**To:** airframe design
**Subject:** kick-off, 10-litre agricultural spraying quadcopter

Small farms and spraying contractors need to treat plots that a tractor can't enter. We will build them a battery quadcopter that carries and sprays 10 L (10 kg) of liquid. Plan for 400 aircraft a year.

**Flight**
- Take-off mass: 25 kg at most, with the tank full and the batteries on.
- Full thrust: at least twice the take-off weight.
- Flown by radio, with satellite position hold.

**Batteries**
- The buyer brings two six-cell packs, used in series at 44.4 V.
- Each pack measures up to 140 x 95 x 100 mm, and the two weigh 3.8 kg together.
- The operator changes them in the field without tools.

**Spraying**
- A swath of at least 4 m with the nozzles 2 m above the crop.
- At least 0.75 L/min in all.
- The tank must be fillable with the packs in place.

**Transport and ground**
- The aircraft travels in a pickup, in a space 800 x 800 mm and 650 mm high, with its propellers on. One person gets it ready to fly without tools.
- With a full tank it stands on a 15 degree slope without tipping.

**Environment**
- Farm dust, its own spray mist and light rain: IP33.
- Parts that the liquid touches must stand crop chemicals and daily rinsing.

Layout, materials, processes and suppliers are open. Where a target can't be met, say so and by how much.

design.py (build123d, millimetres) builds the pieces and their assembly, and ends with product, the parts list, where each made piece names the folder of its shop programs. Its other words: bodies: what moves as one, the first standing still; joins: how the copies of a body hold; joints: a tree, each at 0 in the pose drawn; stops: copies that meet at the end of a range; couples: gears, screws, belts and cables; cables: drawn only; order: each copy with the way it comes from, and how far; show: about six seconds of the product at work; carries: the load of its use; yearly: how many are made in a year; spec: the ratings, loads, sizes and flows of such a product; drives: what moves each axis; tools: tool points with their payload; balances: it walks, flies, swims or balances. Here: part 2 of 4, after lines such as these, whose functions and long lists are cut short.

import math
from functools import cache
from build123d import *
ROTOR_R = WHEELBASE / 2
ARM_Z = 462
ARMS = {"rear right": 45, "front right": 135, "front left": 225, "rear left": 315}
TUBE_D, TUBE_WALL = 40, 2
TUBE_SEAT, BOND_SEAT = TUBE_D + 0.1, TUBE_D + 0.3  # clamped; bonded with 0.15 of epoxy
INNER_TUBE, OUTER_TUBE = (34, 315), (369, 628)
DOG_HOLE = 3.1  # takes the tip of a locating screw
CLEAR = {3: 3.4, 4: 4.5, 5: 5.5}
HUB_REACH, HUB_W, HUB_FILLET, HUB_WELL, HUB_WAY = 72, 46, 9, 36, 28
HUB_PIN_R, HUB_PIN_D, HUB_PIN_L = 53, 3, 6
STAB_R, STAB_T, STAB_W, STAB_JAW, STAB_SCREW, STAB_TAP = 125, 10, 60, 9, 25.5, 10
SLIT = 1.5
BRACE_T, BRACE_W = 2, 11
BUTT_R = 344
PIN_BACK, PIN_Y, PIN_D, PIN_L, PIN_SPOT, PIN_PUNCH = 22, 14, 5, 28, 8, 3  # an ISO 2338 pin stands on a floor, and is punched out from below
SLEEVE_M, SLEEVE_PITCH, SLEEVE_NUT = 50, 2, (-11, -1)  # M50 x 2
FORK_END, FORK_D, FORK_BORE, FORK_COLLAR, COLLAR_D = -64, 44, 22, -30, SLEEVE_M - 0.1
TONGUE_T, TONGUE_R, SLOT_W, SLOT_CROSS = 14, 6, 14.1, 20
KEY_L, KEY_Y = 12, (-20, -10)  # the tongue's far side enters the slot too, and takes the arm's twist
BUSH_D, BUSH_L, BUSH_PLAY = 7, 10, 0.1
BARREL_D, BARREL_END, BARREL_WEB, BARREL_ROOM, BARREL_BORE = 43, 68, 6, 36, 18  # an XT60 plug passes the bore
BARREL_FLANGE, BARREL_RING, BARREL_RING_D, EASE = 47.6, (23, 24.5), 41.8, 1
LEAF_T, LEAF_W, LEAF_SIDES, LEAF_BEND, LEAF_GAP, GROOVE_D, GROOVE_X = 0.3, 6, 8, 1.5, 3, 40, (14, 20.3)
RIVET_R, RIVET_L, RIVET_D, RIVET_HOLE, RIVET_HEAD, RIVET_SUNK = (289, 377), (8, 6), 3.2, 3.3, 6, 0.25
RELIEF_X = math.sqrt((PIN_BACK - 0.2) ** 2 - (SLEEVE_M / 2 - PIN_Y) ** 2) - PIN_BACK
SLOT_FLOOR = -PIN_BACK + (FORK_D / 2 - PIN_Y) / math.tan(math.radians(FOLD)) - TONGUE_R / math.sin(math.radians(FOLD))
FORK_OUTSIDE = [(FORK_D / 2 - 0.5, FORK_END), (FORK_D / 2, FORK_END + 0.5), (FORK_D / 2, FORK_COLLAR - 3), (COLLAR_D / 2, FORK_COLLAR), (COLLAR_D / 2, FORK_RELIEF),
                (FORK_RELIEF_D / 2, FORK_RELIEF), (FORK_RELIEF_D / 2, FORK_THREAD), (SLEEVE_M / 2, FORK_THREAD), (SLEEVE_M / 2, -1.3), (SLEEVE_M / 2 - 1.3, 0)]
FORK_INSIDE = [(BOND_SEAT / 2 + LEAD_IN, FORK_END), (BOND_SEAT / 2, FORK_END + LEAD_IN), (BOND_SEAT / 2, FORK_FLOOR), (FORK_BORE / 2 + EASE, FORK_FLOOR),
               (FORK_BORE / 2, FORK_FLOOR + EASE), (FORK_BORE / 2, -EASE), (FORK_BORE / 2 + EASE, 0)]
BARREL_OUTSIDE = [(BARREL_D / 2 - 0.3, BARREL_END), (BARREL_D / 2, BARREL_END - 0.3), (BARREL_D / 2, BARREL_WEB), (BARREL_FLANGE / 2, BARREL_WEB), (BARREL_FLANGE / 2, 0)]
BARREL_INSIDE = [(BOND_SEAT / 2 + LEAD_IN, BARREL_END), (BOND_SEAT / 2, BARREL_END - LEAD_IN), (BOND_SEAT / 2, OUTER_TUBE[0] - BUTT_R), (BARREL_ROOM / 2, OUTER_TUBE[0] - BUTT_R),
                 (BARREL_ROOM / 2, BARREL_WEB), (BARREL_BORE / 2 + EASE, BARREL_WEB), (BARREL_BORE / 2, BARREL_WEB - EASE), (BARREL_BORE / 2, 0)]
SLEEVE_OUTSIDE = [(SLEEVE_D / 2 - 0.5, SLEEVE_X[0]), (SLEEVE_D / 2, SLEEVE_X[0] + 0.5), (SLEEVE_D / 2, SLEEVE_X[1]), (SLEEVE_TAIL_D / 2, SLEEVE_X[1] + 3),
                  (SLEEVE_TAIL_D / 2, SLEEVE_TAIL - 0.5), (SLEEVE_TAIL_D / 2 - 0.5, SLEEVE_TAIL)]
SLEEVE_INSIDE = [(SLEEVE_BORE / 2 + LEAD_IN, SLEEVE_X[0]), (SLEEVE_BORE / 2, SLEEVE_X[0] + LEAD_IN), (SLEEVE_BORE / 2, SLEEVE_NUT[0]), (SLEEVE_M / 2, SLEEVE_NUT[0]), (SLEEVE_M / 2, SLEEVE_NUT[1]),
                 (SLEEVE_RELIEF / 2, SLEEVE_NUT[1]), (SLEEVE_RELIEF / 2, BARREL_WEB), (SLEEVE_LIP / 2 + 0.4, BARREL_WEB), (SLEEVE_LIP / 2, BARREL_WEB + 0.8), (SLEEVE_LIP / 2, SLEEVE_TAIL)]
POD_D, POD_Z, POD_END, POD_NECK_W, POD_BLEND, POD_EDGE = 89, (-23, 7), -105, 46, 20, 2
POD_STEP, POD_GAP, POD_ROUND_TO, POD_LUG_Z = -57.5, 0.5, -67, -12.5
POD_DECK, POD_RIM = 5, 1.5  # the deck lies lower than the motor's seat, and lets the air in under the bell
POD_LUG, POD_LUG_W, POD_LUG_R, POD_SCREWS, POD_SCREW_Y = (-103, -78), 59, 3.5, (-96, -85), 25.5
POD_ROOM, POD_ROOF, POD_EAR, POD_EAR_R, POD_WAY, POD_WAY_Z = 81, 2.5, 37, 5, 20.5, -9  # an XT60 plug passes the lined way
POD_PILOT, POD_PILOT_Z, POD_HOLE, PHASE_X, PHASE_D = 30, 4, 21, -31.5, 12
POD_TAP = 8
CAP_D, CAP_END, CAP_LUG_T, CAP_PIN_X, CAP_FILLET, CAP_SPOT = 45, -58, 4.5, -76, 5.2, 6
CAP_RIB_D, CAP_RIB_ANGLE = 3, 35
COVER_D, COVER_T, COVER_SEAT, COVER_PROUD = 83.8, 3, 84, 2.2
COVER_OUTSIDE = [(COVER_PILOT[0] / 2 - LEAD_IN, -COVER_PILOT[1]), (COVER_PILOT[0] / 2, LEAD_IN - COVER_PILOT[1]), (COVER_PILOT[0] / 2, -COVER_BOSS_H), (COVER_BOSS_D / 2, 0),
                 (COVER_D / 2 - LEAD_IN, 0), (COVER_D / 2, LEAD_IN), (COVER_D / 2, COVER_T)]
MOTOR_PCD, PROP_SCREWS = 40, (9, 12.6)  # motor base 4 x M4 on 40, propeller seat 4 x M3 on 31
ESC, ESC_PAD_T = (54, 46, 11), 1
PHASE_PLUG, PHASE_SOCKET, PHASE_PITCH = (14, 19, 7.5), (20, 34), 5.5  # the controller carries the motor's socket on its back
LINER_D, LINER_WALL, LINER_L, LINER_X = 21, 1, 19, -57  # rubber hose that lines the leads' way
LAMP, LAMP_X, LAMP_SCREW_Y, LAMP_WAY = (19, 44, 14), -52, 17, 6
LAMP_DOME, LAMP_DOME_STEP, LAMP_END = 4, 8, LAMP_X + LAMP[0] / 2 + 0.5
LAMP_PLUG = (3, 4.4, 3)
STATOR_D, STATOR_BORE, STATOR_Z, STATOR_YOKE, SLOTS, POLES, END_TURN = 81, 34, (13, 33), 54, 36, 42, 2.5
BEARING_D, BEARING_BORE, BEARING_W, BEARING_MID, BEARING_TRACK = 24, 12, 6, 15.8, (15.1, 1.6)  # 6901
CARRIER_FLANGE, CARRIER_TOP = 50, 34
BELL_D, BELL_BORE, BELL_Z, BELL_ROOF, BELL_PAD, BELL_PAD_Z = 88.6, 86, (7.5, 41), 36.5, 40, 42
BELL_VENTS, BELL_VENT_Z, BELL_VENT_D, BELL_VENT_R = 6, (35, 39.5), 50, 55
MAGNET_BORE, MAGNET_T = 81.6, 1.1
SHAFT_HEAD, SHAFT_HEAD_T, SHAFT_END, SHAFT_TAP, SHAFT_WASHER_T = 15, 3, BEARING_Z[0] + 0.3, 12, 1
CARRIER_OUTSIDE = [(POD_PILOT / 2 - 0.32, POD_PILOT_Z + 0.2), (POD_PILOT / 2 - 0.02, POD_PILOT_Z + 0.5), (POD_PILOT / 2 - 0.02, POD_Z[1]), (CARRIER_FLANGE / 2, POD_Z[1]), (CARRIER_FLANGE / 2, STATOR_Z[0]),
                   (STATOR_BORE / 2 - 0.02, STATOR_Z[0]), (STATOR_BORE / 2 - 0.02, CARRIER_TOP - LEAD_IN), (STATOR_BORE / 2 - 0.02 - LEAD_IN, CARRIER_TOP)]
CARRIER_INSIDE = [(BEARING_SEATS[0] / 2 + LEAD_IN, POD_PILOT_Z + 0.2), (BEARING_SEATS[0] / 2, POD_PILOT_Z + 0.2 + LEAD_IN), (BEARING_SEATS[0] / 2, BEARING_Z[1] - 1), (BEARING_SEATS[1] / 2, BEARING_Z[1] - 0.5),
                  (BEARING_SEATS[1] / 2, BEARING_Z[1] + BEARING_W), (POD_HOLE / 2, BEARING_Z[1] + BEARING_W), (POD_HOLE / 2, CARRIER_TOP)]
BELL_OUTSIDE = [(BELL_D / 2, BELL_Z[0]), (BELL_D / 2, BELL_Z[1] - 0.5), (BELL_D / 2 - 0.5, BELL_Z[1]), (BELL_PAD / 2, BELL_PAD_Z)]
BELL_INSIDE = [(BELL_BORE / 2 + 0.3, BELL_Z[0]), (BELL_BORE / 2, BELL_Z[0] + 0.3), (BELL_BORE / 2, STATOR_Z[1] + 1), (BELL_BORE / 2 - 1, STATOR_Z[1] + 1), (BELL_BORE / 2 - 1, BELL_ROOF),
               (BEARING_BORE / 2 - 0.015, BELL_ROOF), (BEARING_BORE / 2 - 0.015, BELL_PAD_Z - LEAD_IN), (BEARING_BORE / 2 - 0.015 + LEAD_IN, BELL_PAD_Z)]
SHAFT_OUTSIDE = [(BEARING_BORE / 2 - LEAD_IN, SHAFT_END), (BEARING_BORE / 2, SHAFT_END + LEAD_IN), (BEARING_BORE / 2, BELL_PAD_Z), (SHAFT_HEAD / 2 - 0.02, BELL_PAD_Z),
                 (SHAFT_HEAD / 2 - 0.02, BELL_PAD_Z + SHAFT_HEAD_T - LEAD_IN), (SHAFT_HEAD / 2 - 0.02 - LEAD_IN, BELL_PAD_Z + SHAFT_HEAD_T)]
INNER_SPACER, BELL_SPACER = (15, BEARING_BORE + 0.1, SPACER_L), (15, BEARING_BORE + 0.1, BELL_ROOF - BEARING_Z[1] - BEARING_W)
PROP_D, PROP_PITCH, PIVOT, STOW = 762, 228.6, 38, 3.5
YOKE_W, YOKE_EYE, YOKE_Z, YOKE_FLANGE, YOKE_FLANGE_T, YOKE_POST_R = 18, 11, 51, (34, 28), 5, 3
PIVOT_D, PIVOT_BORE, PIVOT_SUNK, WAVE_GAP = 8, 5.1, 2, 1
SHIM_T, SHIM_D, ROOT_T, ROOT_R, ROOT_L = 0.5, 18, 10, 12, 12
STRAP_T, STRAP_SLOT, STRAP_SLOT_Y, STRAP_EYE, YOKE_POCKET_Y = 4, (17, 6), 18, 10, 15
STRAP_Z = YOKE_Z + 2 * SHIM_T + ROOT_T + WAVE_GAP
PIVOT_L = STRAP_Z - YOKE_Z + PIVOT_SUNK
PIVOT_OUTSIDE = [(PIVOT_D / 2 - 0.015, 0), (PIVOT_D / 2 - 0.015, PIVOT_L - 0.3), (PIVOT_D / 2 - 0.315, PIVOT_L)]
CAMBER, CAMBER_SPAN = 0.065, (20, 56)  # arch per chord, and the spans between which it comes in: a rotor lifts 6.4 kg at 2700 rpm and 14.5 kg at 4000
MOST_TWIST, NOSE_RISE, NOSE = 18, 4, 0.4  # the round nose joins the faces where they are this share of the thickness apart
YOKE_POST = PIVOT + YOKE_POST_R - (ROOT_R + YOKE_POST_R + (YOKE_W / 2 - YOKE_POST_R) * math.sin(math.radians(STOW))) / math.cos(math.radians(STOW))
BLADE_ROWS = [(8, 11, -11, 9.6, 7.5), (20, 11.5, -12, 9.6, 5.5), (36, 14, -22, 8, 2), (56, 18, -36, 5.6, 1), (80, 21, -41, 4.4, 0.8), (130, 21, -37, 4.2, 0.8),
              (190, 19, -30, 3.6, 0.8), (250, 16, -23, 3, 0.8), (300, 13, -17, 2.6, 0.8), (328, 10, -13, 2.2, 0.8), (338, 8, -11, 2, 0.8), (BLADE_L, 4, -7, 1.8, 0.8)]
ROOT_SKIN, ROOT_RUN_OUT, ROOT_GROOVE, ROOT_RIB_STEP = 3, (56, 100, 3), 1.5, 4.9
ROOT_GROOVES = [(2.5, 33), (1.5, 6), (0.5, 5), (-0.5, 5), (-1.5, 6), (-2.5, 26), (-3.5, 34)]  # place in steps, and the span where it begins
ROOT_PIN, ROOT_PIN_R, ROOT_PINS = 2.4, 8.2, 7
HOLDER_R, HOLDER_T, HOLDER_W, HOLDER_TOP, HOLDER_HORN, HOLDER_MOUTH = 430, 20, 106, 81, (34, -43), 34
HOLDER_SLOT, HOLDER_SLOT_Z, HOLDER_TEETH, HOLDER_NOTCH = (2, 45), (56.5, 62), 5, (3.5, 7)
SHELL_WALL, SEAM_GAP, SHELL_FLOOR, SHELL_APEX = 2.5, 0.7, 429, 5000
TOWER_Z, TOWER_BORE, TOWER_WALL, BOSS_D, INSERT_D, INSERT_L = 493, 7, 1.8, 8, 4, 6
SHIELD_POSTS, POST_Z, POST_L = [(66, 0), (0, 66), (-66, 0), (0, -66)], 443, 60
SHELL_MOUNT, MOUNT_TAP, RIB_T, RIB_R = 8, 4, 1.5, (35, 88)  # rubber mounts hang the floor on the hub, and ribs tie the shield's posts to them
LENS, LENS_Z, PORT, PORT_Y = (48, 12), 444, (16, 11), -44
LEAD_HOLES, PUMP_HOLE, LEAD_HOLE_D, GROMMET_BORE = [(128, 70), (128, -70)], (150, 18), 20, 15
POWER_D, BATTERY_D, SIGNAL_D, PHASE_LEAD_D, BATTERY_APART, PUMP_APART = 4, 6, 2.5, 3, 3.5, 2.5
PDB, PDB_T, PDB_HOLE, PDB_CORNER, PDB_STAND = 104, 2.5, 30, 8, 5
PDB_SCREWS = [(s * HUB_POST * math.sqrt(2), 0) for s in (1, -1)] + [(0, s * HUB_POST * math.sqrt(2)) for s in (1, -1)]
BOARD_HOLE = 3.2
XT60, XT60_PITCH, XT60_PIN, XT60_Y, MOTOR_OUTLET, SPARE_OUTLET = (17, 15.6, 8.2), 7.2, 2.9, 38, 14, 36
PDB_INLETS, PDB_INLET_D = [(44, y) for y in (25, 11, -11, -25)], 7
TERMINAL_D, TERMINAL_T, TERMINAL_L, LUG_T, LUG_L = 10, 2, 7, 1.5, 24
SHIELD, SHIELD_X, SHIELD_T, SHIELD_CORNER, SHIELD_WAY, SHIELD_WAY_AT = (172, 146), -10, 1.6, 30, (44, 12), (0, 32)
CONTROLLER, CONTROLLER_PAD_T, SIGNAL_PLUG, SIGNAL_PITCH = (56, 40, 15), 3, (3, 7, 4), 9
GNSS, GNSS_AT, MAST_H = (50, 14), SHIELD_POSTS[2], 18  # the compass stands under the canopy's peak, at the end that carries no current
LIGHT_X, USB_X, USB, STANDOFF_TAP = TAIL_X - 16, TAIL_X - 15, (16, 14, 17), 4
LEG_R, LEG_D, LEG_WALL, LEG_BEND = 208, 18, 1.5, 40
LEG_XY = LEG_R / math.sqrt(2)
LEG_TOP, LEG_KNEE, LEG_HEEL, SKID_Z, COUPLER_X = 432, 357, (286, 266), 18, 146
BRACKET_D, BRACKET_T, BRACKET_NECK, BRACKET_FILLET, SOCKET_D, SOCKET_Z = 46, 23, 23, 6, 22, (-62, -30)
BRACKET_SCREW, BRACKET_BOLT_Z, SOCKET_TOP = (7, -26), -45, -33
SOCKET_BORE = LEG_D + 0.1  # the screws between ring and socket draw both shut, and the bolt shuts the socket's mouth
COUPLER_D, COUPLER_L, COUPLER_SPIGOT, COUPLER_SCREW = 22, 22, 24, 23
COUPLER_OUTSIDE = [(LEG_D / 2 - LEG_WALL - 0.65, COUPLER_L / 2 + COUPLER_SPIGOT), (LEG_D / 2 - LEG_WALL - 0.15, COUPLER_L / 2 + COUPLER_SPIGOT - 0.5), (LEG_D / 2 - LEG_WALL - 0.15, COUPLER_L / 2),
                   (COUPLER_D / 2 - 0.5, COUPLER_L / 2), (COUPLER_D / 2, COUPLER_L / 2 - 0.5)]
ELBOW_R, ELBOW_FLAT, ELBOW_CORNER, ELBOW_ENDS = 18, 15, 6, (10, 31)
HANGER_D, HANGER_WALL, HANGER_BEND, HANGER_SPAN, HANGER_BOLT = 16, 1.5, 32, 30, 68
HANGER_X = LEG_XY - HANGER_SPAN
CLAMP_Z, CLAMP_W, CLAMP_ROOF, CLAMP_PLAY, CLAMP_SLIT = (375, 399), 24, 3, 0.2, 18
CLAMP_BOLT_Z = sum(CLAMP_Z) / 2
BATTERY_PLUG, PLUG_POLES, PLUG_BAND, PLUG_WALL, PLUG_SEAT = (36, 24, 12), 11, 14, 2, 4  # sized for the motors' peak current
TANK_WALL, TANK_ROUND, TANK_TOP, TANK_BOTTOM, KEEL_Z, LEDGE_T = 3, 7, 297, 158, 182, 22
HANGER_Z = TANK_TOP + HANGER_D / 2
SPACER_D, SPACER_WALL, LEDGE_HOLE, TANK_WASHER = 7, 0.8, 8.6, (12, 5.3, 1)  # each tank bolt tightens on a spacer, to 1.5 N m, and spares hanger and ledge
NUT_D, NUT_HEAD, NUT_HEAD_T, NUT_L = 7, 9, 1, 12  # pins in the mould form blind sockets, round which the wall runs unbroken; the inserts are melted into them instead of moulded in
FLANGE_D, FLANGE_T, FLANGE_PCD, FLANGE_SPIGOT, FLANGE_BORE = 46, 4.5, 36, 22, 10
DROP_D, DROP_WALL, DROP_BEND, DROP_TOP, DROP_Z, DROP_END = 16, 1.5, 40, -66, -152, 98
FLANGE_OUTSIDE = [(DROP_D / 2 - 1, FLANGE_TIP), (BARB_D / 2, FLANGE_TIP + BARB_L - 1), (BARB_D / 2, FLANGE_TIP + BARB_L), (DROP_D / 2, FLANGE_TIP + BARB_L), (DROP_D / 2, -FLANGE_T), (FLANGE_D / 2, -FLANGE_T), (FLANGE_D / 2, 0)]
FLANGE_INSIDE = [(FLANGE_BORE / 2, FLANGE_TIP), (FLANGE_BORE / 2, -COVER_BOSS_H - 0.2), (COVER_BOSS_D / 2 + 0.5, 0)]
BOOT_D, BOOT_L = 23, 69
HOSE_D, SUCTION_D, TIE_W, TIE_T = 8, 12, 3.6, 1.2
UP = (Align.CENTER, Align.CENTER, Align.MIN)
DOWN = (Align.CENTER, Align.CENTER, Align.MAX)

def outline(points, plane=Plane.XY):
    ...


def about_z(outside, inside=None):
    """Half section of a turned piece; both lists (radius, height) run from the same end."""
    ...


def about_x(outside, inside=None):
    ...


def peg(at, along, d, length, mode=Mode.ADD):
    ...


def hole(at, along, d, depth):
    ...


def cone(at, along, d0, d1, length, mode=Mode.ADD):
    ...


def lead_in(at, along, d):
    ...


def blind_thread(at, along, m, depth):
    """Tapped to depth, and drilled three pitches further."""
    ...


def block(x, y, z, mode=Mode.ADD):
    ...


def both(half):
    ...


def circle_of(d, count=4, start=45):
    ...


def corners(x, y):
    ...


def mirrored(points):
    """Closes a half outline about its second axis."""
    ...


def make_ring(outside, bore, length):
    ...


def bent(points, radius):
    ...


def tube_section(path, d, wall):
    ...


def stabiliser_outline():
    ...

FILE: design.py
def make_stabiliser():
    with BuildPart() as p:
        extrude(Plane.YZ * stabiliser_outline(), STAB_T / 2, both=True)
        hole((-STAB_T / 2, 0, 0), (1, 0, 0), TUBE_SEAT, STAB_T)
        lead_in((STAB_T / 2, 0, 0), (-1, 0, 0), TUBE_SEAT)
        block(both(STAB_T), (0, STAB_W), both(SLIT / 2), Mode.SUBTRACT)
        hole((0, STAB_SCREW, 0), (0, 0, 1), CLEAR[3], HUB_W)
        hole((0, STAB_SCREW, 0), (0, 0, -1), 3, HUB_W)
        blind_thread((0, -STAB_SCREW, HUB_W / 2), (0, 0, -1), 3, STAB_TAP)
    return p.part


BRACE_HOLES = [tuple(Vector(STAB_R, y).rotate(Axis.Z, angle))[:2] for angle in ARMS.values() for y in both(STAB_SCREW)]


def make_brace():
    with BuildPart() as p:
        with BuildSketch():
            line = outline(BRACE_HOLES)
            add(offset(line, BRACE_W / 2, mode=Mode.PRIVATE))
            add(offset(line, -BRACE_W / 2, mode=Mode.PRIVATE), mode=Mode.SUBTRACT)
            with Locations(*BRACE_HOLES):
                Circle(CLEAR[3] / 2, mode=Mode.SUBTRACT)
        extrude(amount=BRACE_T)
    return p.part


# along both sides of the board, in the order of the arms: four motors; then pump, power module and two spares
SOCKETS = [Pos(sx * x, sy * XT60_Y) * Rot(0, 0, 90 * sy) for x, signs in ((MOTOR_OUTLET, corners(1, 1)), (SPARE_OUTLET, [(1, 1), (1, -1), (-1, 1), (-1, -1)])) for sx, sy in signs]


def make_distribution_board():
    with BuildPart() as p:
        with BuildSketch():
            RectangleRounded(PDB, PDB, PDB_CORNER)
            Circle(PDB_HOLE / 2, mode=Mode.SUBTRACT)
            with Locations(*PDB_SCREWS):
                Circle(BOARD_HOLE / 2, mode=Mode.SUBTRACT)
            with Locations(*PDB_INLETS):
                Circle(PDB_INLET_D / 2, mode=Mode.SUBTRACT)
            with Locations(*SOCKETS), GridLocations(0, XT60_PITCH, 1, 2):
                Circle(XT60_PIN / 2, mode=Mode.SUBTRACT)
        extrude(amount=PDB_T)
    return p.part


def make_shield_board():
    with BuildPart() as p:
        with BuildSketch():
            with Locations((SHIELD_X, 0)):
                RectangleRounded(*SHIELD, SHIELD_CORNER)
            with Locations(SHIELD_WAY_AT):
                SlotOverall(*SHIELD_WAY, mode=Mode.SUBTRACT)
            with Locations(*SHIELD_POSTS):
                Circle(BOARD_HOLE / 2, mode=Mode.SUBTRACT)
        extrude(amount=SHIELD_T)
    return p.part


def make_damping_pad():
    with BuildPart() as p:
        with BuildSketch():
            RectangleRounded(*CONTROLLER[:2], 4)
            RectangleRounded(CONTROLLER[0] - 20, CONTROLLER[1] - 20, 3, mode=Mode.SUBTRACT)
        extrude(amount=CONTROLLER_PAD_T)
    return p.part


# ================================================================ arms
def make_arm_tube(span, holes):
    with BuildPart() as p:
        with BuildSketch(Plane.YZ):
            Circle(TUBE_D / 2)
            Circle(TUBE_D / 2 - TUBE_WALL, mode=Mode.SUBTRACT)
        extrude(amount=span[1] - span[0])
        for r, way, d in holes:
            hole((r - span[0], 0, 0), way, d, TUBE_D)
    return p.part


SIDES = [(0, 1, 0), (0, -1, 0), (0, 0, 1), (0, 0, -1)]
INNER_HOLES = [*((RIVET_R[0], way, RIVET_HOLE) for way in SIDES), (HUB_PIN_R, (0, 0, -1), HUB_PIN_D + 0.05), (LEG_R, (0, 1, 0), DOG_HOLE)]
OUTER_HOLES = [*((RIVET_R[1], way, RIVET_HOLE) for way in SIDES), (ROTOR_R + CAP_PIN_X, (0, 0, 1), DOG_HOLE)]
RIVET_CONE = (RIVET_HEAD - RIVET_HOLE) / 2 / math.tan(math.radians(60))


def make_inner_tube():
    """It reaches almost to the hinge's pin, and is notched where the tongue swings."""
    tube = make_arm_tube(INNER_TUBE, INNER_HOLES)
    with BuildPart() as p:
        add(tube)
        block((BUTT_R + SLOT_FLOOR - 1 - INNER_TUBE[0], BUTT_R), (0, TUBE_D), both(SLOT_W / 2 + 1), Mode.SUBTRACT)
    return p.part


def make_outer_tube():
    return make_arm_tube(OUTER_TUBE, OUTER_HOLES)


def rivet_seats(r, d):
    sunk = RIVET_SUNK * math.tan(math.radians(60))
    for way in map(Vector, SIDES):
        at = way * d / 2 + Vector(r - BUTT_R, 0)
        hole(at, -way, RIVET_HOLE, 4)
        cone(at, -way, RIVET_HEAD + 2 * sunk, RIVET_HOLE, RIVET_CONE + RIVET_SUNK, Mode.SUBTRACT)


def make_hinge_fork():
    with BuildPart() as p:
        revolve(about_x(FORK_OUTSIDE, FORK_INSIDE), Axis.X)
        block((-SLOT_CROSS, 0), both(SLEEVE_M), both(SLOT_W / 2), Mode.SUBTRACT)
        block((SLOT_FLOOR, 0), (0, SLEEVE_M), both(SLOT_W / 2), Mode.SUBTRACT)
        block((RELIEF_X, 0), (PIN_Y - 0.5, SLEEVE_M), both(SLEEVE_M), Mode.SUBTRACT)
        hole((-PIN_BACK, PIN_Y, PIN_L / 2), (0, 0, -1), PIN_D, PIN_L)
        hole((-PIN_BACK, PIN_Y, 0), (0, 0, -1), PIN_PUNCH, COLLAR_D)
        hole((-PIN_BACK, PIN_Y, PIN_L / 2), (0, 0, 1), PIN_SPOT, SLEEVE_M)
        rivet_seats(RIVET_R[0], FORK_D)
    return p.part


def tongue_outline():
    with BuildSketch() as s:
        with Locations((-PIN_BACK, PIN_Y)):
            Circle(TONGUE_R)
            Rectangle(PIN_BACK, 2 * TONGUE_R, align=(Align.MIN, Align.CENTER))
    return s.sketch


def make_hinge_tongue():
    with BuildPart() as p:
        revolve(about_x(BARREL_OUTSIDE, BARREL_INSIDE), Axis.X)
        extrude(tongue_outline(), TONGUE_T / 2, both=True)
        hole((-PIN_BACK, PIN_Y, TONGUE_T / 2), (0, 0, -1), BUSH_D, TONGUE_T)
        block((-KEY_L, 0), KEY_Y, both(TONGUE_T / 2))
        hole((0, 0, 0), (-1, 0, 0), BARREL_BORE, 1)
        for floor, walls in ((GROOVE_D, GROOVE_X), (BARREL_RING_D, BARREL_RING)):
            revolve(about_x([(BARREL_D, x) for x in walls], [(floor / 2, x) for x in walls]), Axis.X, mode=Mode.SUBTRACT)
        rivet_seats(RIVET_R[1], BARREL_D)
    return p.part


def make_lock_sleeve():
    with BuildPart() as p:
        revolve(about_x(SLEEVE_OUTSIDE, SLEEVE_INSIDE), Axis.X)
    return p.part


def make_leaf_spring():
    """About y, with its gap at the top. Its corners stand 0.2 into the sleeve's lip."""
    flat = (GROOVE_D + LEAF_T) / 2
    knees = circle_of(2 * flat / math.cos(math.pi / LEAF_SIDES), LEAF_SIDES, 90 + 180 / LEAF_SIDES)
    with BuildPart() as p:
        with BuildSketch(Plane.XZ):
            with BuildLine():
                FilletPolyline((-LEAF_GAP / 2, flat), *knees, (LEAF_GAP / 2, flat), radius=LEAF_BEND + LEAF_T / 2)
            trace(line_width=LEAF_T)
        extrude(amount=LEAF_W / 2, both=True)
    return p.part


# ================================================================ motor pods
POD_EARS = circle_of(2 * POD_EAR)
POD_SCREW_PLACES = [(x, y) for x in POD_SCREWS for y in both(POD_SCREW_Y)]
TUBE_END = OUTER_TUBE[1] - ROTOR_R


def lugged(width, end):
    """The neck in plan, from its mouth to end, with the clamp's lugs."""
    with BuildSketch() as s:
        with Locations((POD_END, 0)):
            Rectangle(end - POD_END, width, align=(Align.MIN, Align.CENTER))
            Rectangle(POD_LUG[1] - POD_END, POD_LUG_W, align=(Align.MIN, Align.CENTER))
        fillet([v for v in s.vertices() if abs(v.X - POD_LUG[1]) < 0.1 and abs(v.Y) < width / 2 + 0.1], POD_LUG_R + 0.7)
        fillet([v for v in s.vertices() if abs(v.Y) > POD_LUG_W / 2 - 0.1], POD_EDGE + 0.2)
    return s.sketch


def pod_outline():
    with BuildSketch() as s:
        add(lugged(POD_NECK_W, 0))
        Circle(POD_D / 2)
        fillet([v for v in s.vertices() if abs(abs(v.Y) - POD_NECK_W / 2) < 0.1 and -POD_D / 2 < v.X < 0], POD_BLEND)
    return s.sketch


def pod_room():
    with BuildSketch() as s:
        Circle(POD_ROOM / 2)
        with PolarLocations(POD_EAR + POD_EAR_R, 4, 45):
            SlotOverall(4 * POD_EAR_R, 2 * POD_EAR_R, mode=Mode.SUBTRACT)
        offset(amount=-POD_EAR_R - 0.5)
        offset(amount=POD_EAR_R + 0.5)
    return s.sketch


def neck_section():
    with BuildSketch() as s:
        Circle(CAP_D / 2)
        with Locations((0, POD_LUG_Z)):
            Rectangle(POD_LUG_W + 2, CAP_D, align=(Align.CENTER, Align.MIN))
        fillet([v for v in s.vertices() if v.Y < 0 and 1 < abs(v.X) < CAP_D / 2], CAP_FILLET)
    return s.sketch


def make_motor_pod():
    low, high = POD_Z
    with BuildPart() as p:
        extrude(Pos(0, 0, low) * pod_outline(), POD_DECK - low)
        chamfer(p.faces().sort_by(Axis.Z)[0].edges(), POD_EDGE / 2)
        chamfer(p.faces().sort_by(Axis.Z)[-1].edges(), POD_RIM)
        peg((0, 0, POD_DECK), (0, 0, 1), CARRIER_FLANGE, high - POD_DECK)
        with BuildSketch(Plane.YZ.offset(POD_END)):
            Rectangle(POD_LUG_W + 1, POD_LUG_W)
            add(neck_section(), mode=Mode.SUBTRACT)
        extrude(amount=POD_ROUND_TO - POD_END, mode=Mode.SUBTRACT)
        block((POD_END, POD_STEP), both(POD_D), (-POD_GAP, high), Mode.SUBTRACT)
        hole((POD_END, 0, 0), (1, 0, 0), TUBE_SEAT, TUBE_END - POD_END)
        lead_in((POD_END, 0, 0), (1, 0, 0), TUBE_SEAT)
        hole((POD_END, 0, POD_WAY_Z), (1, 0, 0), POD_WAY, -POD_END - POD_ROOM / 2 + 4)
        block((LAMP_END, POD_D), both(POD_D), (low, low + COVER_PROUD), Mode.SUBTRACT)
        hole((0, 0, low), (0, 0, 1), COVER_SEAT, COVER_T)
        extrude(Pos(0, 0, low) * pod_room(), POD_ROOF - low, mode=Mode.SUBTRACT)
        hole((0, 0, high), (0, 0, -1), POD_PILOT, high - POD_PILOT_Z)
        for x, y, d in [(0, 0, POD_HOLE), (PHASE_X, 0, PHASE_D), *((x, y, CLEAR[4]) for x, y in circle_of(MOTOR_PCD))]:
            hole((x, y, high), (0, 0, -1), d, high - POD_ROOF)
        for x, y in POD_EARS:
            blind_thread((x, y, low + COVER_T), (0, 0, 1), 3, POD_TAP)
        for y in both(LAMP_SCREW_Y):
            blind_thread((LAMP_X, y, low), (0, 0, 1), 3, POD_TAP)
        hole((LAMP_X, 0, low), (0, 0, 1), LAMP_WAY, POD_WAY_Z - low)
        for x, y in POD_SCREW_PLACES:
            blind_thread((x, y, -POD_GAP), (0, 0, -1), 3, POD_TAP)
    return p.part


def cap_section():
    with BuildSketch() as s:
        Circle(CAP_D / 2)
        with PolarLocations(CAP_D / 2 - CAP_RIB_D / 6, 2, 90 - CAP_RIB_ANGLE, 4 * CAP_RIB_ANGLE):
            Circle(CAP_RIB_D / 2)
        with Locations((0, POD_GAP)):
            Rectangle(POD_LUG_W, CAP_LUG_T, align=(Align.CENTER, Align.MIN))
            Rectangle(POD_LUG_W, CAP_D, align=(Align.CENTER, Align.MAX), mode=Mode.SUBTRACT)
        fillet([v for v in s.vertices() if v.Y > CAP_LUG_T and abs(v.X) < CAP_D / 2 and abs(v.X) > 1], CAP_FILLET)
    return s.sketch


def make_pod_cap():
    with BuildPart() as p:
        extrude(Plane.YZ.offset(POD_END) * cap_section(), CAP_END - POD_END, dir=(1, 0, 0))
        extrude(lugged(POD_NECK_W, 0), CAP_D, mode=Mode.INTERSECT)
        hole((POD_END, 0, 0), (1, 0, 0), TUBE_SEAT, TUBE_END - POD_END)
        lead_in((POD_END, 0, 0), (1, 0, 0), TUBE_SEAT)
        for x, y in POD_SCREW_PLACES:
            hole((x, y, 0), (0, 0, 1), CLEAR[3], CAP_D)
            hole((x, y, POD_GAP + CAP_LUG_T), (0, 0, 1), CAP_SPOT, CAP_D)
        hole((CAP_PIN_X, 0, 0), (0, 0, 1), 3, CAP_D)
    return p.part


def make_pod_cover():
    with BuildPart() as p:
        revolve(about_z(COVER_OUTSIDE), Axis.Z)
        for places, d in ((POD_EARS, CLEAR[3]), (circle_of(FLANGE_PCD), 3)):
            for x, y in places:
                hole((x, y, 0), (0, 0, 1), d, COVER_T)
    return p.part


def make_heat_pad():
    """Its holes take the tips of the nozzle flange's screws."""
    with BuildPart() as p:
        with BuildSketch():
            RectangleRounded(*ESC[:2], 12)
            with Locations(*circle_of(FLANGE_PCD)):
                Circle(2, mode=Mode.SUBTRACT)
        extrude(amount=ESC_PAD_T)
    return p.part


def make_lead_liner():
    """Through the pod's wall, with a hole for the lamp's lead."""
    with BuildPart() as p:
        with BuildSketch(Plane.YZ):
            Circle(LINER_D / 2)
            Circle(LINER_D / 2 - LINER_WALL, mode=Mode.SUBTRACT)
        extrude(amount=LINER_L)
        hole((LAMP_X - LINER_X, 0, 0), (0, 0, -1), LAMP_WAY, LINER_D)
    return p.part


def make_stator_carrier():
    with BuildPart() as p:
        revolve(about_z(CARRIER_OUTSIDE, CARRIER_INSIDE), Axis.Z)
        for x, y in circle_of(MOTOR_PCD):
            hole((x, y, POD_Z[1]), (0, 0, 1), 4, STATOR_Z[0] - POD_Z[1])
    return p.part

def make_rotor_bell():
    """Balanced to G2.5 with its magnets and shaft, by putty inside the skirt"""
    with BuildPart() as p:
        revolve(about_z(BELL_OUTSIDE, BELL_INSIDE), Axis.Z)
        with BuildSketch(Plane.XY.offset(BELL_VENT_Z[0])):
            with PolarLocations(BELL_VENT_R, BELL_VENTS):
                Circle(BELL_VENT_D / 2)
        extrude(amount=BELL_VENT_Z[1] - BELL_VENT_Z[0], mode=Mode.SUBTRACT)
        for x, y in corners(*PROP_SCREWS[::-1]):
            hole((x, y, BELL_PAD_Z), (0, 0, -1), 3, BELL_PAD_Z - BELL_ROOF)
    return p.part


def make_rotor_shaft():
    with BuildPart() as p:
        revolve(about_z(SHAFT_OUTSIDE), Axis.Z)
        blind_thread((0, 0, SHAFT_END), (0, 0, 1), 5, SHAFT_TAP)
    return p.part


def make_inner_spacer():
    return make_ring(*INNER_SPACER)


def make_bell_spacer():
    return make_ring(*BELL_SPACER)


# ================================================================ propellers
def dog_bone(width, eye, blend):
    with BuildSketch() as s:
        Rectangle(width, 2 * PIVOT)
        with Locations(*[(0, y) for y in both(PIVOT)]):
            Circle(eye)
        fillet([v for v in s.vertices() if abs(abs(v.X) - width / 2) < 0.01], blend)
    return s.sketch


def yoke_outline():
    with BuildSketch() as s:
        add(dog_bone(YOKE_W, YOKE_EYE, 6))
        RectangleRounded(*YOKE_FLANGE, 3)
        fillet([v for v in s.vertices() if abs(abs(v.X) - YOKE_W / 2) < 0.01 and abs(v.Y) < YOKE_FLANGE[1] / 2 + 0.1], 4.2)
    return s.sketch


def yoke_post():
    with BuildSketch() as s:
        RectangleRounded(YOKE_W, 2 * YOKE_POST, YOKE_POST_R)
    return s.sketch


def make_blade_hub():
    with BuildPart() as p:
        base = Pos(0, 0, BELL_PAD_Z)
        extrude(base * yoke_outline(), YOKE_FLANGE_T)
        extrude(base * dog_bone(YOKE_W, YOKE_EYE, 6), YOKE_Z - BELL_PAD_Z)
        extrude(base * yoke_post(), STRAP_Z - BELL_PAD_Z)
        hole((0, 0, BELL_PAD_Z), (0, 0, 1), SHAFT_HEAD, SHAFT_HEAD_T + 0.3)
        blind_thread((0, 0, STRAP_Z), (0, 0, -1), 4, 9)
        for y in both(PIVOT):
            hole((0, y, YOKE_Z), (0, 0, -1), PIVOT_D, PIVOT_SUNK)
            hole((0, y, YOKE_Z), (0, 0, -1), 5, YOKE_Z)
        for y in both(YOKE_POCKET_Y):
            with BuildSketch(Plane.XY.offset(STRAP_Z)):
                with Locations((0, y)):
                    SlotOverall(STRAP_SLOT[0] - 5, STRAP_SLOT[1] + 2, rotation=90)
            extrude(amount=BELL_PAD_Z + YOKE_FLANGE_T - STRAP_Z, mode=Mode.SUBTRACT)
        for x, y in corners(*PROP_SCREWS[::-1]):
            hole((x, y, BELL_PAD_Z), (0, 0, 1), CLEAR[3], YOKE_FLANGE_T)
    return p.part


def make_hub_strap():
    with BuildPart() as p:
        with BuildSketch() as s:
            add(dog_bone(YOKE_W - 3, STRAP_EYE, 4))
            Circle(STRAP_EYE)
            fillet([v for v in s.vertices() if 1 < abs(v.Y) < STRAP_EYE], 4)
            with Locations(*[(0, y) for y in both(STRAP_SLOT_Y)]):
                SlotOverall(*STRAP_SLOT, rotation=90, mode=Mode.SUBTRACT)
            with Locations(*[(0, y) for y in both(PIVOT)]):
                Circle(PIVOT_BORE / 2, mode=Mode.SUBTRACT)
            Circle(CLEAR[4] / 2, mode=Mode.SUBTRACT)
        extrude(amount=STRAP_T)
    return p.part


def make_pivot_bush():
    with BuildPart() as p:
        revolve(about_z(PIVOT_OUTSIDE, [(PIVOT_BORE / 2, 0), (PIVOT_BORE / 2, PIVOT_L)]), Axis.Z)
    return p.part


def aerofoil(span, lead, trail, thick, land):
    """The round leading edge rises a little near the root and the trailing edge drops from it by the twist, which gives the pitch."""
    grown = min(max((span - CAMBER_SPAN[0]) / (CAMBER_SPAN[1] - CAMBER_SPAN[0]), 0), 1)
    twist = grown * min(math.degrees(math.atan(PROP_PITCH / math.tau / (PIVOT + span))), MOST_TWIST)
    rise, arch, nose = grown * NOSE_RISE, grown * CAMBER * (lead - trail), max(NOSE * thick, land)
    front = lead - nose / 3

    def face(side):
        stations = (0, 0.08, 0.3, 0.65, 1)
        bulge = (0, 0.55, 1, 0.7, 0)
        return [Vector(span, front + (trail - front) * t, rise - (front - trail) * t * math.tan(math.radians(twist)) + 4 * arch * t * (1 - t) + side * (edge + (thick - edge) * b) / 2)
                for t, b in zip(stations, bulge) for edge in [nose + (land - nose) * t]]

    upper, lower = face(1), face(-1)
    return Wire([Edge.make_spline(upper), Edge.make_line(upper[-1], lower[-1]), Edge.make_spline(lower[::-1]), Edge.make_three_point_arc(lower[0], (span, lead, rise), upper[0])])


@cache
def blade_form():
    with BuildPart() as p:
        with BuildSketch():
            Circle(ROOT_R)
            Rectangle(ROOT_L, 2 * ROOT_R, align=(Align.MIN, Align.CENTER))
        extrude(amount=ROOT_T / 2, both=True, taper=2)
        add(Solid.make_loft([aerofoil(*row) for row in BLADE_ROWS]))
        Cylinder(PIVOT_D / 2 + 0.1, ROOT_T, mode=Mode.SUBTRACT)
    return p.part


@cache
def root_coring():
    start, end, dive = ROOT_RUN_OUT
    rows = [(PIVOT_D / 2, *BLADE_ROWS[0][1:]), *(row for row in BLADE_ROWS[1:] if row[0] < 2 * end)]
    under_skin = Solid.make_loft([Pos(0, 0, -ROOT_SKIN - dive * max(row[0] - start, 0) / (end - start)) * aerofoil(*row) for row in rows])
    with BuildPart() as p:
        with BuildSketch(Plane.XY.offset(ROOT_T)):
            for place, begin in ROOT_GROOVES:
                with Locations(((begin + end) / 2, place * ROOT_RIB_STEP)):
                    SlotOverall(end - begin, ROOT_GROOVE - 0.25)
        extrude(amount=-2.5 * ROOT_T, taper=-0.6)
        add(under_skin, mode=Mode.INTERSECT)
        with PolarLocations(ROOT_PIN_R, ROOT_PINS, 69, 259):
            cone((0, 0, ROOT_T / 2 - ROOT_SKIN), (0, 0, -1), ROOT_PIN, ROOT_PIN + 0.2, ROOT_T - ROOT_SKIN)
    return p.part


def make_blade(hand):
    """Turning anticlockwise from above (hand 1), a blade leads with its +y edge."""
    form, coring = blade_form(), root_coring()
    with BuildPart() as p:
        add(form)
        add(coring, mode=Mode.SUBTRACT)
        if hand < 0:
            mirror(about=Plane.XZ, mode=Mode.REPLACE)
    return p.part


def make_blade_ccw():
    return make_blade(1)


def make_blade_cw():
    return make_blade(-1)


def holder_outline():
    """Seen along the arm, with a jaw for the tube."""
    horn_y, horn_z = HOLDER_HORN
    with BuildSketch() as s:
        Polygon(*mirrored([(HOLDER_W / 2, HOLDER_TOP), (HOLDER_W / 2, 2), (horn_y, horn_z), (HOLDER_MOUTH / 2 + 3, horn_z), (HOLDER_MOUTH / 2, -TUBE_D / 8)])[::-1], align=None)
        fillet([v for v in s.vertices() if v.Y > 0], 11)
        fillet([v for v in s.vertices() if v.Y < horn_z + 1], 6)
        Circle(TUBE_D / 2 - 0.5, mode=Mode.SUBTRACT)
    return s.sketch


def holder_slots():
    """A combed slot for each blade."""
    (y0, y1), (z0, z1) = HOLDER_SLOT, HOLDER_SLOT_Z
    with BuildSketch() as s:
        for side in (1, -1):
            with Locations((side * (y0 + y1) / 2, z1)):
                Rectangle(y1 - y0, z1 - z0, align=(Align.CENTER, Align.MAX))
                with GridLocations((y1 - y0 - HOLDER_NOTCH[0] - 4) / (HOLDER_TEETH - 1), 0, HOLDER_TEETH, 1):
                    Rectangle(*HOLDER_NOTCH, align=(Align.CENTER, Align.MIN))
    return s.sketch


def make_blade_holder():
    with BuildPart() as p:
        extrude(holder_outline(), HOLDER_T / 2, both=True, taper=1)
        extrude(holder_slots(), HOLDER_T / 2, both=True, taper=-1, mode=Mode.SUBTRACT)
    return p.part


# ================================================================ landing gear
def bracket_outline():
    with BuildSketch() as s:
        Circle(BRACKET_D / 2)
        Rectangle(BRACKET_NECK, -SOCKET_Z[0], align=(Align.CENTER, Align.MAX))
        fillet([v for v in s.vertices() if -BRACKET_D / 2 < v.Y < -1], BRACKET_FILLET)
    return s.sketch


def make_leg_bracket():
    with BuildPart() as p:
        extrude(Plane.YZ * bracket_outline(), BRACKET_T / 2, both=True)
        block(both(BRACKET_D), both(BRACKET_D), (SOCKET_Z[0], SOCKET_TOP), Mode.SUBTRACT)
        peg((0, 0, SOCKET_TOP), (0, 0, -1), SOCKET_D, SOCKET_TOP - SOCKET_Z[0])
        hole((-BRACKET_T / 2, 0, 0), (1, 0, 0), TUBE_SEAT, BRACKET_T)
        lead_in((BRACKET_T / 2, 0, 0), (-1, 0, 0), TUBE_SEAT)
        hole((0, 0, 0), (0, 1, 0), 3, BRACKET_D)
        hole((0, 0, SOCKET_Z[0]), (0, 0, 1), SOCKET_BORE, SOCKET_Z[1] - SOCKET_Z[0])
        lead_in((0, 0, SOCKET_Z[0]), (0, 0, 1), SOCKET_BORE)
        block(both(BRACKET_T), both(SLIT / 2), (SOCKET_Z[0], 0), Mode.SUBTRACT)
        hole((0, SOCKET_D, BRACKET_BOLT_Z), (0, -1, 0), CLEAR[3], 2 * SOCKET_D)
        for x in both(BRACKET_SCREW[0]):
            hole((x, 0, BRACKET_SCREW[1]), (0, 1, 0), CLEAR[3], BRACKET_NECK / 2)
            hole((x, 0, BRACKET_SCREW[1]), (0, -1, 0), 3, BRACKET_NECK / 2)
    return p.part


def leg_points(hand):
    """From the leg's top, for the leg at +x and at y of that sign."""
    heel = Vector(LEG_HEEL[0] - LEG_XY, hand * (LEG_HEEL[1] - LEG_XY), SKID_Z - LEG_TOP)
    return [Vector(), Vector(0, 0, LEG_KNEE - LEG_TOP), heel, Vector(COUPLER_X + COUPLER_L / 2 - LEG_XY, heel.Y, heel.Z)]


def leg_holes(hand):
    """Where each drill enters, its way and its depth."""
    across, toe = Vector(-1, hand).normalized(), leg_points(hand)[-1]
    return [(Vector(0, 0, ARM_Z + BRACKET_BOLT_Z - LEG_TOP) - across * LEG_D / 2, across, LEG_D),
            (Vector(0, -LEG_D / 2, CLAMP_BOLT_Z - LEG_TOP), Vector(0, 1), LEG_D),
            (toe + Vector(COUPLER_SCREW - COUPLER_L / 2, -hand * LEG_D / 2), Vector(0, hand), LEG_D / 2)]


def make_leg(hand):
    path = bent(leg_points(hand), LEG_BEND)
    with BuildPart() as p:
        sweep(tube_section(path, LEG_D, LEG_WALL), path)
        for at, way, depth in leg_holes(hand):
            hole(at, way, CLEAR[3], depth)
    return p.part


def make_leg_a():
    return make_leg(1)


def make_leg_b():
    return make_leg(-1)


SKID_L, SKID_HOLE_X = 2 * COUPLER_X - COUPLER_L, COUPLER_X - COUPLER_SCREW


def make_skid():
    with BuildPart() as p:
        with BuildSketch(Plane.YZ):
            Circle(LEG_D / 2)
            Circle(LEG_D / 2 - LEG_WALL, mode=Mode.SUBTRACT)
        extrude(amount=SKID_L / 2, both=True)
        for x in both(SKID_HOLE_X):
            hole((x, 0, 0), (0, -1, 0), CLEAR[3], LEG_D)
    return p.part


COUPLER_BORE = 8


def make_skid_coupler():
    outside = [*COUPLER_OUTSIDE, *((r, -x) for r, x in reversed(COUPLER_OUTSIDE))]
    with BuildPart() as p:
        revolve(about_x(outside, [(COUPLER_BORE / 2, outside[0][1]), (COUPLER_BORE / 2, outside[-1][1])]), Axis.X)
        for x in both(COUPLER_SCREW):
            hole((x, 0, 0), (0, -1, 0), 3, LEG_D)
    return p.part


HEEL_ANGLE = (leg_points(1)[1] - leg_points(1)[2]).get_angle(Vector(-1, 0, 0))
HEEL_RUN = LEG_BEND / math.tan(math.radians(HEEL_ANGLE / 2))


def elbow_path(beyond=0.0):
    """In the bend's own plane, from the skid's side round to the leg's."""
    up = Vector(1, 0).rotate(Axis.Z, HEEL_ANGLE)
    return bent([Vector(HEEL_RUN + ELBOW_ENDS[1] + beyond, 0), Vector(), up * (HEEL_RUN + ELBOW_ENDS[0] + beyond)], LEG_BEND)


def make_elbow():
    with BuildPart() as p:
        with BuildSketch(Plane.YZ.offset(HEEL_RUN + ELBOW_ENDS[1])) as s:
            Circle(ELBOW_R)
            Polygon((0, -ELBOW_R), (ELBOW_FLAT, 1 - ELBOW_R), (ELBOW_FLAT, ELBOW_R - 1), (0, ELBOW_R), align=None)
            with Locations((ELBOW_FLAT, 0)):
                Rectangle(ELBOW_R, 2 * ELBOW_R, align=(Align.MIN, Align.CENTER), mode=Mode.SUBTRACT)
            fillet(s.vertices().group_by(Axis.X)[-1], ELBOW_CORNER)
            Circle(LEG_D / 2 - 0.2, mode=Mode.SUBTRACT)
        sweep(path=elbow_path())
    return p.part


HANGER_TOP = CLAMP_Z[1] - CLAMP_ROOF - HANGER_Z
HANGER_POINTS = [Vector(x, 0, z) for x, z in ((-HANGER_X, HANGER_TOP), (-HANGER_X, 0), (HANGER_X, 0), (HANGER_X, HANGER_TOP))]
HANGER_HOLES = [*(((x, 0, HANGER_D / 2), (0, 0, -1), SPACER_D + 0.2) for x in both(HANGER_BOLT)), *(((x, HANGER_D / 2, CLAMP_BOLT_Z - HANGER_Z), (0, -1, 0), CLEAR[3]) for x in both(HANGER_X))]


def make_hanger():
    path = bent(HANGER_POINTS, HANGER_BEND)
    with BuildPart() as p:
        sweep(tube_section(path, HANGER_D, HANGER_WALL), path)
        for at, way, d in HANGER_HOLES:
            hole(at, way, d, HANGER_D)
    return p.part


def make_tank_spacer():
    return make_ring(SPACER_D, SPACER_D - 2 * SPACER_WALL, HANGER_D + LEDGE_T)


CLAMP_H = CLAMP_Z[1] - CLAMP_Z[0]
CLAMP_SLITS = [(0, CLAMP_W), (CLAMP_SLIT - HANGER_SPAN - CLAMP_W / 2, -HANGER_SPAN - CLAMP_W)]


def clamp_outline():
    with BuildSketch() as s:
        with Locations((-HANGER_SPAN / 2, 0)):
            SlotCenterToCenter(HANGER_SPAN, CLAMP_W)
    return s.sketch


def make_hanger_clamp():
    """The leg passes through at the origin; the hanger's end stops under the roof. Both eyes are slit, and their bolts draw them shut."""
    with BuildPart() as p:
        extrude(clamp_outline(), CLAMP_H / 2, both=True)
        for x, d, depth in ((0, LEG_D + CLAMP_PLAY, CLAMP_H), (-HANGER_SPAN, HANGER_D + CLAMP_PLAY, CLAMP_H - CLAMP_ROOF)):
            hole((x, 0, -CLAMP_H / 2), (0, 0, 1), d, depth)
            lead_in((x, 0, -CLAMP_H / 2), (0, 0, 1), d)
            hole((x, CLAMP_W / 2, 0), (0, -1, 0), CLEAR[3], CLAMP_W)
        for slit in CLAMP_SLITS:
            block(slit, both(SLIT / 2), both(CLAMP_H), Mode.SUBTRACT)
    return p.part


def plug_window():
    """The room under the holder's band, open through the back."""
    with BuildPart() as p:
        with BuildSketch(Plane.XY.offset(PLUG_SEAT + BATTERY_PLUG[2])):
            Rectangle(PLUG_BAND + 0.4, BATTERY_PLUG[1] - 0.3)
        extrude(amount=-PLUG_SEAT - BATTERY_PLUG[2], taper=-1)
    return p.part


def make_plug_holder():
    top, wide = PLUG_SEAT + BATTERY_PLUG[2], BATTERY_PLUG[1] + 2 * PLUG_WALL + 0.4
    with BuildPart() as p:
        with BuildSketch():
            RectangleRounded(HANGER_SPAN + 12, wide, 4)
        extrude(amount=PLUG_WALL, taper=1)
        with BuildSketch():
            Rectangle(PLUG_BAND + 8, wide)
        extrude(amount=PLUG_SEAT, taper=1)
        with BuildSketch():
            Rectangle(PLUG_BAND + 0.2, wide)
        extrude(amount=top + PLUG_WALL, taper=1)
        add(plug_window(), mode=Mode.SUBTRACT)
        for x in both(HANGER_SPAN / 2):
            hole((x, 0, 0), (0, 0, 1), CLEAR[3], PLUG_WALL)
    return p.part


# ================================================================ nozzle drops
DROP_POINTS = [Vector(0, 0, DROP_TOP), Vector(0, 0, DROP_Z), Vector(DROP_END, 0, DROP_Z)]


def make_nozzle_flange():
    with BuildPart() as p:
        revolve(about_z(FLANGE_OUTSIDE, FLANGE_INSIDE), Axis.Z)
        for x, y in circle_of(FLANGE_PCD):
            hole((x, y, 0), (0, 0, -1), CLEAR[3], FLANGE_T)
    return p.part


BOOT_BORE = DROP_D - 1


def make_nozzle_boot():
    return make_ring(BOOT_D, BOOT_BORE, BOOT_L)


def make_drop_tube():
    path = bent(DROP_POINTS, DROP_BEND)
    with BuildPart() as p:
        sweep(tube_section(path, DROP_D, DROP_WALL), path)
    return p.part


# ================================================================ bought parts
# head diameter, head height, key
HEADS = {"ISO4762": {3: (5.5, 3, 2.5), 4: (7, 4, 3), 5: (8.5, 5, 4)}, "ISO7380": {3: (5.7, 1.65, 2), 4: (7.6, 2.2, 2.5), 5: (9.5, 2.75, 3)}}
HEAD_FLANGES = {4: (9.4, 0.8)}
LOCK_NUTS = {3: (5.5, 2.4, 4), 4: (7, 3.2, 5), 5: (8, 4.7, 6.2)}


def hexagon(flats, z0, z1, mode=Mode.ADD):
    extrude(Pos(0, 0, z0) * outline(circle_of(flats / math.cos(math.pi / 6), 6, 0)), z1 - z0, mode=mode)


@cache
def make_screw(standard, m, length):
    d, k, key = HEADS[standard][m]
    head = [(d / 2, 0), (d / 2, 0.9 * k), (0.45 * d, k)] if standard == "ISO4762" else [(d / 2, 0), (d / 2, 0.15 * k), (0.455 * d, 0.4 * k), (0.22 * d, k)]
    with BuildPart() as p:
        revolve(about_z([(0.39 * m, -length), (m / 2, 0.12 * m - length), (m / 2, 0), *head]), Axis.Z)
        hexagon(key, 0.45 * k, k, Mode.SUBTRACT)
    return p.part


@cache
def make_lock_nut(m):
    flats, metal, high = LOCK_NUTS[m]
    with BuildPart() as p:
        hexagon(flats, 0, metal)
        cone((0, 0, metal), (0, 0, 1), 0.94 * flats, 0.8 * flats, high - metal)
        hole((0, 0, 0), (0, 0, 1), m, high)
    return p.part


def make_flanged_screw(m, length):
    """ISO 7380-2."""
    screw, (d, t) = make_screw("ISO7380", m, length), HEAD_FLANGES[m]
    with BuildPart() as p:
        add(screw)
        peg((0, 0, 0), (0, 0, 1), d, t)
    return p.part


def make_insert():
    with BuildPart() as p:
        Cylinder(INSERT_D / 2, INSERT_L, align=DOWN)
        hole((0, 0, 0), (0, 0, -1), 3, INSERT_L)
    return p.part


def make_set_screw(m, length):
    """ISO 4026."""
    with BuildPart() as p:
        revolve(about_z([(0.39 * m, -length), (m / 2, 0.12 * m - length), (m / 2, 0)]), Axis.Z)
        hexagon(m / 2, -0.65 * m, 0, Mode.SUBTRACT)
    return p.part


def make_dowel(d, length):
    with BuildPart() as p:
        Cylinder(d / 2, length, align=UP)
        chamfer(p.edges().filter_by(GeomType.CIRCLE), d / 10)
    return p.part


def make_blind_rivet(length):
    """Countersunk, drawn before its blind end is swelled"""
    with BuildPart() as p:
        revolve(about_z([(RIVET_D / 2, -length), (RIVET_D / 2, -RIVET_CONE - 0.03), (RIVET_HEAD / 2, 0)], [(0.6, -length), (0.6, 0)]), Axis.Z)
    return p.part


def make_tank_insert():
    """Its knurl and grooves are left off"""
    with BuildPart() as p:
        revolve(about_z([(NUT_D / 2, -NUT_L), (NUT_D / 2, 0), (NUT_HEAD / 2, 0), (NUT_HEAD / 2, NUT_HEAD_T)]), Axis.Z)
        hole((0, 0, NUT_HEAD_T), (0, 0, -1), 4, NUT_L - 1)
    return p.part


def make_standoff(length, tapped):
    """Male below, female above."""
    with BuildPart() as p:
        hexagon(5.5, 0, length)
        peg((0, 0, 0), (0, 0, -1), 3, 6)
        hole((0, 0, length), (0, 0, -1), 3, tapped)
    return p.part


def make_grommet(*leads):
    """Pushed in from below until its tapered lip springs out. Its skin is pierced for the leads (x, y, diameter), and grips them."""
    r, top = LEAD_HOLE_D / 2, SHELL_WALL + 2
    with BuildPart() as p:
        revolve(about_z([(r + 2, -2), (r + 2, 0), (r, 0), (r, SHELL_WALL), (r + 0.7, SHELL_WALL), (r - 0.5, top)]), Axis.Z)
        hole((0, 0, 0), (0, 0, 1), GROMMET_BORE, top)
        for x, y, d in leads:
            hole((x, y, 0), (0, 0, -1), d, 2)
    return p.part


def make_cable_tie(round_d, hose):
    """Closed about z round a tube, and round a hose at -x of it, or else ending there in its head."""
    with BuildPart() as p:
        with BuildSketch():
            Circle(round_d / 2 + TIE_T)
            with Locations((-round_d / 2 - (TIE_T + hose / 2 if hose else 3), 0)):
                Circle(hose / 2 + TIE_T) if hose else Rectangle(5, 5)
                if hose:
                    Rectangle(hose, 4, align=(Align.MIN, Align.CENTER))
                    Circle(hose / 2, mode=Mode.SUBTRACT)
            Circle(round_d / 2, mode=Mode.SUBTRACT)
        extrude(amount=TIE_W / 2, both=True)
    return p.part


def make_bearing_ring(outer):
    """Balls, cage and seals are one with the outer ring, and the balls' band runs in the inner ring's groove"""
    play = 0.1 * outer
    ring = make_ring(BEARING_D, BEARING_MID + play, BEARING_W) if outer else make_ring(BEARING_MID, BEARING_BORE, BEARING_W)
    band = Pos(0, 0, (BEARING_W - BEARING_TRACK[1] + play) / 2) * make_ring(BEARING_MID + 1, BEARING_TRACK[0] + play, BEARING_TRACK[1] - play)
    with BuildPart() as p:
        add(ring)
        add(band, mode=Mode.ADD if outer else Mode.SUBTRACT)
    return p.part


def make_stator():
    low, high = STATOR_Z
    with BuildPart() as p:
        with BuildSketch(Plane.XY.offset(low)):
            Circle(STATOR_D / 2)
            Circle(STATOR_D / 2 - 2, mode=Mode.SUBTRACT)
            with PolarLocations(STATOR_D / 2 - 1, SLOTS, 180 / SLOTS):
                Rectangle(3, 1.5, mode=Mode.SUBTRACT)
            Circle(STATOR_YOKE / 2)
            Circle(STATOR_BORE / 2, mode=Mode.SUBTRACT)
        extrude(amount=high - low)
        with BuildSketch(Plane.XY.offset(low - END_TURN)):
            with PolarLocations((STATOR_YOKE + STATOR_D) / 4 - 1, SLOTS):
                Rectangle((STATOR_D - STATOR_YOKE) / 2 - 1, 4.2)
        extrude(amount=high - low + 2 * END_TURN)
    return p.part


def make_magnet_ring():
    with BuildPart() as p:
        with BuildSketch(Plane.XY.offset(STATOR_Z[0] - 1)):
            Circle(BELL_BORE / 2 - 0.02)
            Circle(MAGNET_BORE / 2, mode=Mode.SUBTRACT)
            with PolarLocations(MAGNET_BORE / 2, POLES):
                Rectangle(2 * MAGNET_T, 1, mode=Mode.SUBTRACT)
        extrude(amount=STATOR_Z[1] - STATOR_Z[0] + 2)
    return p.part


def make_module(size, corner=3):
    """A cased or potted module, standing on z = 0."""
    with BuildPart() as p:
        with BuildSketch():
            RectangleRounded(*size[:2], corner)
        extrude(amount=size[2])
        chamfer(p.faces().sort_by(Axis.Z)[-1].edges(), 1)
    return p.part


PLUG_NOSE, PLUG_GRIP = 4, 0.04  # a plug's nose is this much wider than its socket
# the flight controller's sockets: four throttles at its right side; USB, light, supply and pump at its back; receiver and satellite module at its front
SIGNAL_SOCKETS = [Rot(0, 0, turn) * Pos(reach / 2, k * SIGNAL_PITCH, 4) for turn, reach, row in ((90, CONTROLLER[1], (-1.5, 1.5, 0.5, -0.5)), (0, CONTROLLER[0], (-1.5, -0.5, 0.5, 1.5)), (180, CONTROLLER[0], (1.5, -1.5))) for k in row]
PHASE_AT = Pos(PHASE_SOCKET[0], 0, ESC[2]) * Rot(0, 0, 180)


def socket_room(size, grip=0):
    """What the nose of a keyed plug fills, behind x = 0."""
    with BuildPart() as p:
        block((-PLUG_NOSE, 0), both((size[1] + grip) / 2 - 0.6), (0.6, size[2] - 0.6))
        chamfer(p.edges().filter_by(Axis.X).group_by(Axis.Z)[-1], 0.5)
    return p.part


def make_keyed_plug(size):
    nose = socket_room(size, PLUG_GRIP)
    with BuildPart() as p:
        block((0, size[0]), both(size[1] / 2), (0, size[2]))
        add(nose)
    return p.part


def make_flight_controller():
    case, room = make_module(CONTROLLER), socket_room(SIGNAL_PLUG)
    with BuildPart() as p:
        add(case)
        add([place * room for place in SIGNAL_SOCKETS], mode=Mode.SUBTRACT)
    return p.part


def make_speed_controller():
    case, room = make_module(ESC, 12), socket_room(PHASE_PLUG)
    with BuildPart() as p:
        add(case)
        block(PHASE_SOCKET, both(PHASE_PLUG[1] / 2 + 0.5), (ESC[2] - 2, ESC[2] + PHASE_PLUG[2]))
        add(PHASE_AT * room, mode=Mode.SUBTRACT)
    return p.part


def make_mast():
    with BuildPart() as p:
        revolve(about_z([(1.5, -6), (1.5, 0), (5, 0), (5, MAST_H - 5), (16, MAST_H - 2), (16, MAST_H)]), Axis.Z)
    return p.part


def make_shell_mount():
    with BuildPart() as p:
        Cylinder(SHELL_MOUNT / 2, SHELL_MOUNT, align=UP)
        peg((0, 0, SHELL_MOUNT), (0, 0, 1), 3, 6)
        hole((0, 0, 0), (0, 0, 1), 3, MOUNT_TAP)
    return p.part


def make_board_terminal():
    with BuildPart() as p:
        peg((0, 0, 0), (0, 0, 1), TERMINAL_D, TERMINAL_T)
        peg((0, 0, 0), (0, 0, -1), PDB_INLET_D - 0.1, TERMINAL_L - TERMINAL_T)
        hole((0, 0, TERMINAL_T), (0, 0, -1), 5, TERMINAL_L)
    return p.part


def make_cable_lug():
    with BuildPart() as p:
        with BuildSketch():
            SlotCenterPoint((LUG_L / 6, 0), (0, 0), TERMINAL_D)
        extrude(amount=LUG_T)
        peg((LUG_L, 0, LUG_T), (-1, 0, 0), BATTERY_D + 1, LUG_L / 2 + 2)
        hole((0, 0, 0), (0, 0, 1), 5.3, LUG_T)
    return p.part


def make_usb_socket():
    with BuildPart() as p:
        add(make_module(USB, 1.5))
        with BuildSketch(Plane.YZ.offset(USB[0] / 2)):
            with Locations((0, LENS_Z - SHELL_FLOOR - SHELL_WALL)):
                SlotOverall(8.4, 2.6)  # USB-C
        extrude(amount=-6.2, mode=Mode.SUBTRACT)
    return p.part


def make_gnss():
    with BuildPart() as p:
        Cylinder(GNSS[0] / 2, GNSS[1], align=UP)
        fillet(p.edges().sort_by(Axis.Z)[-1], 6)
    return p.part


LAMP_SOCKET = Rot(0, -90, 0) * Pos(0, 0, -LAMP_PLUG[2] / 2)
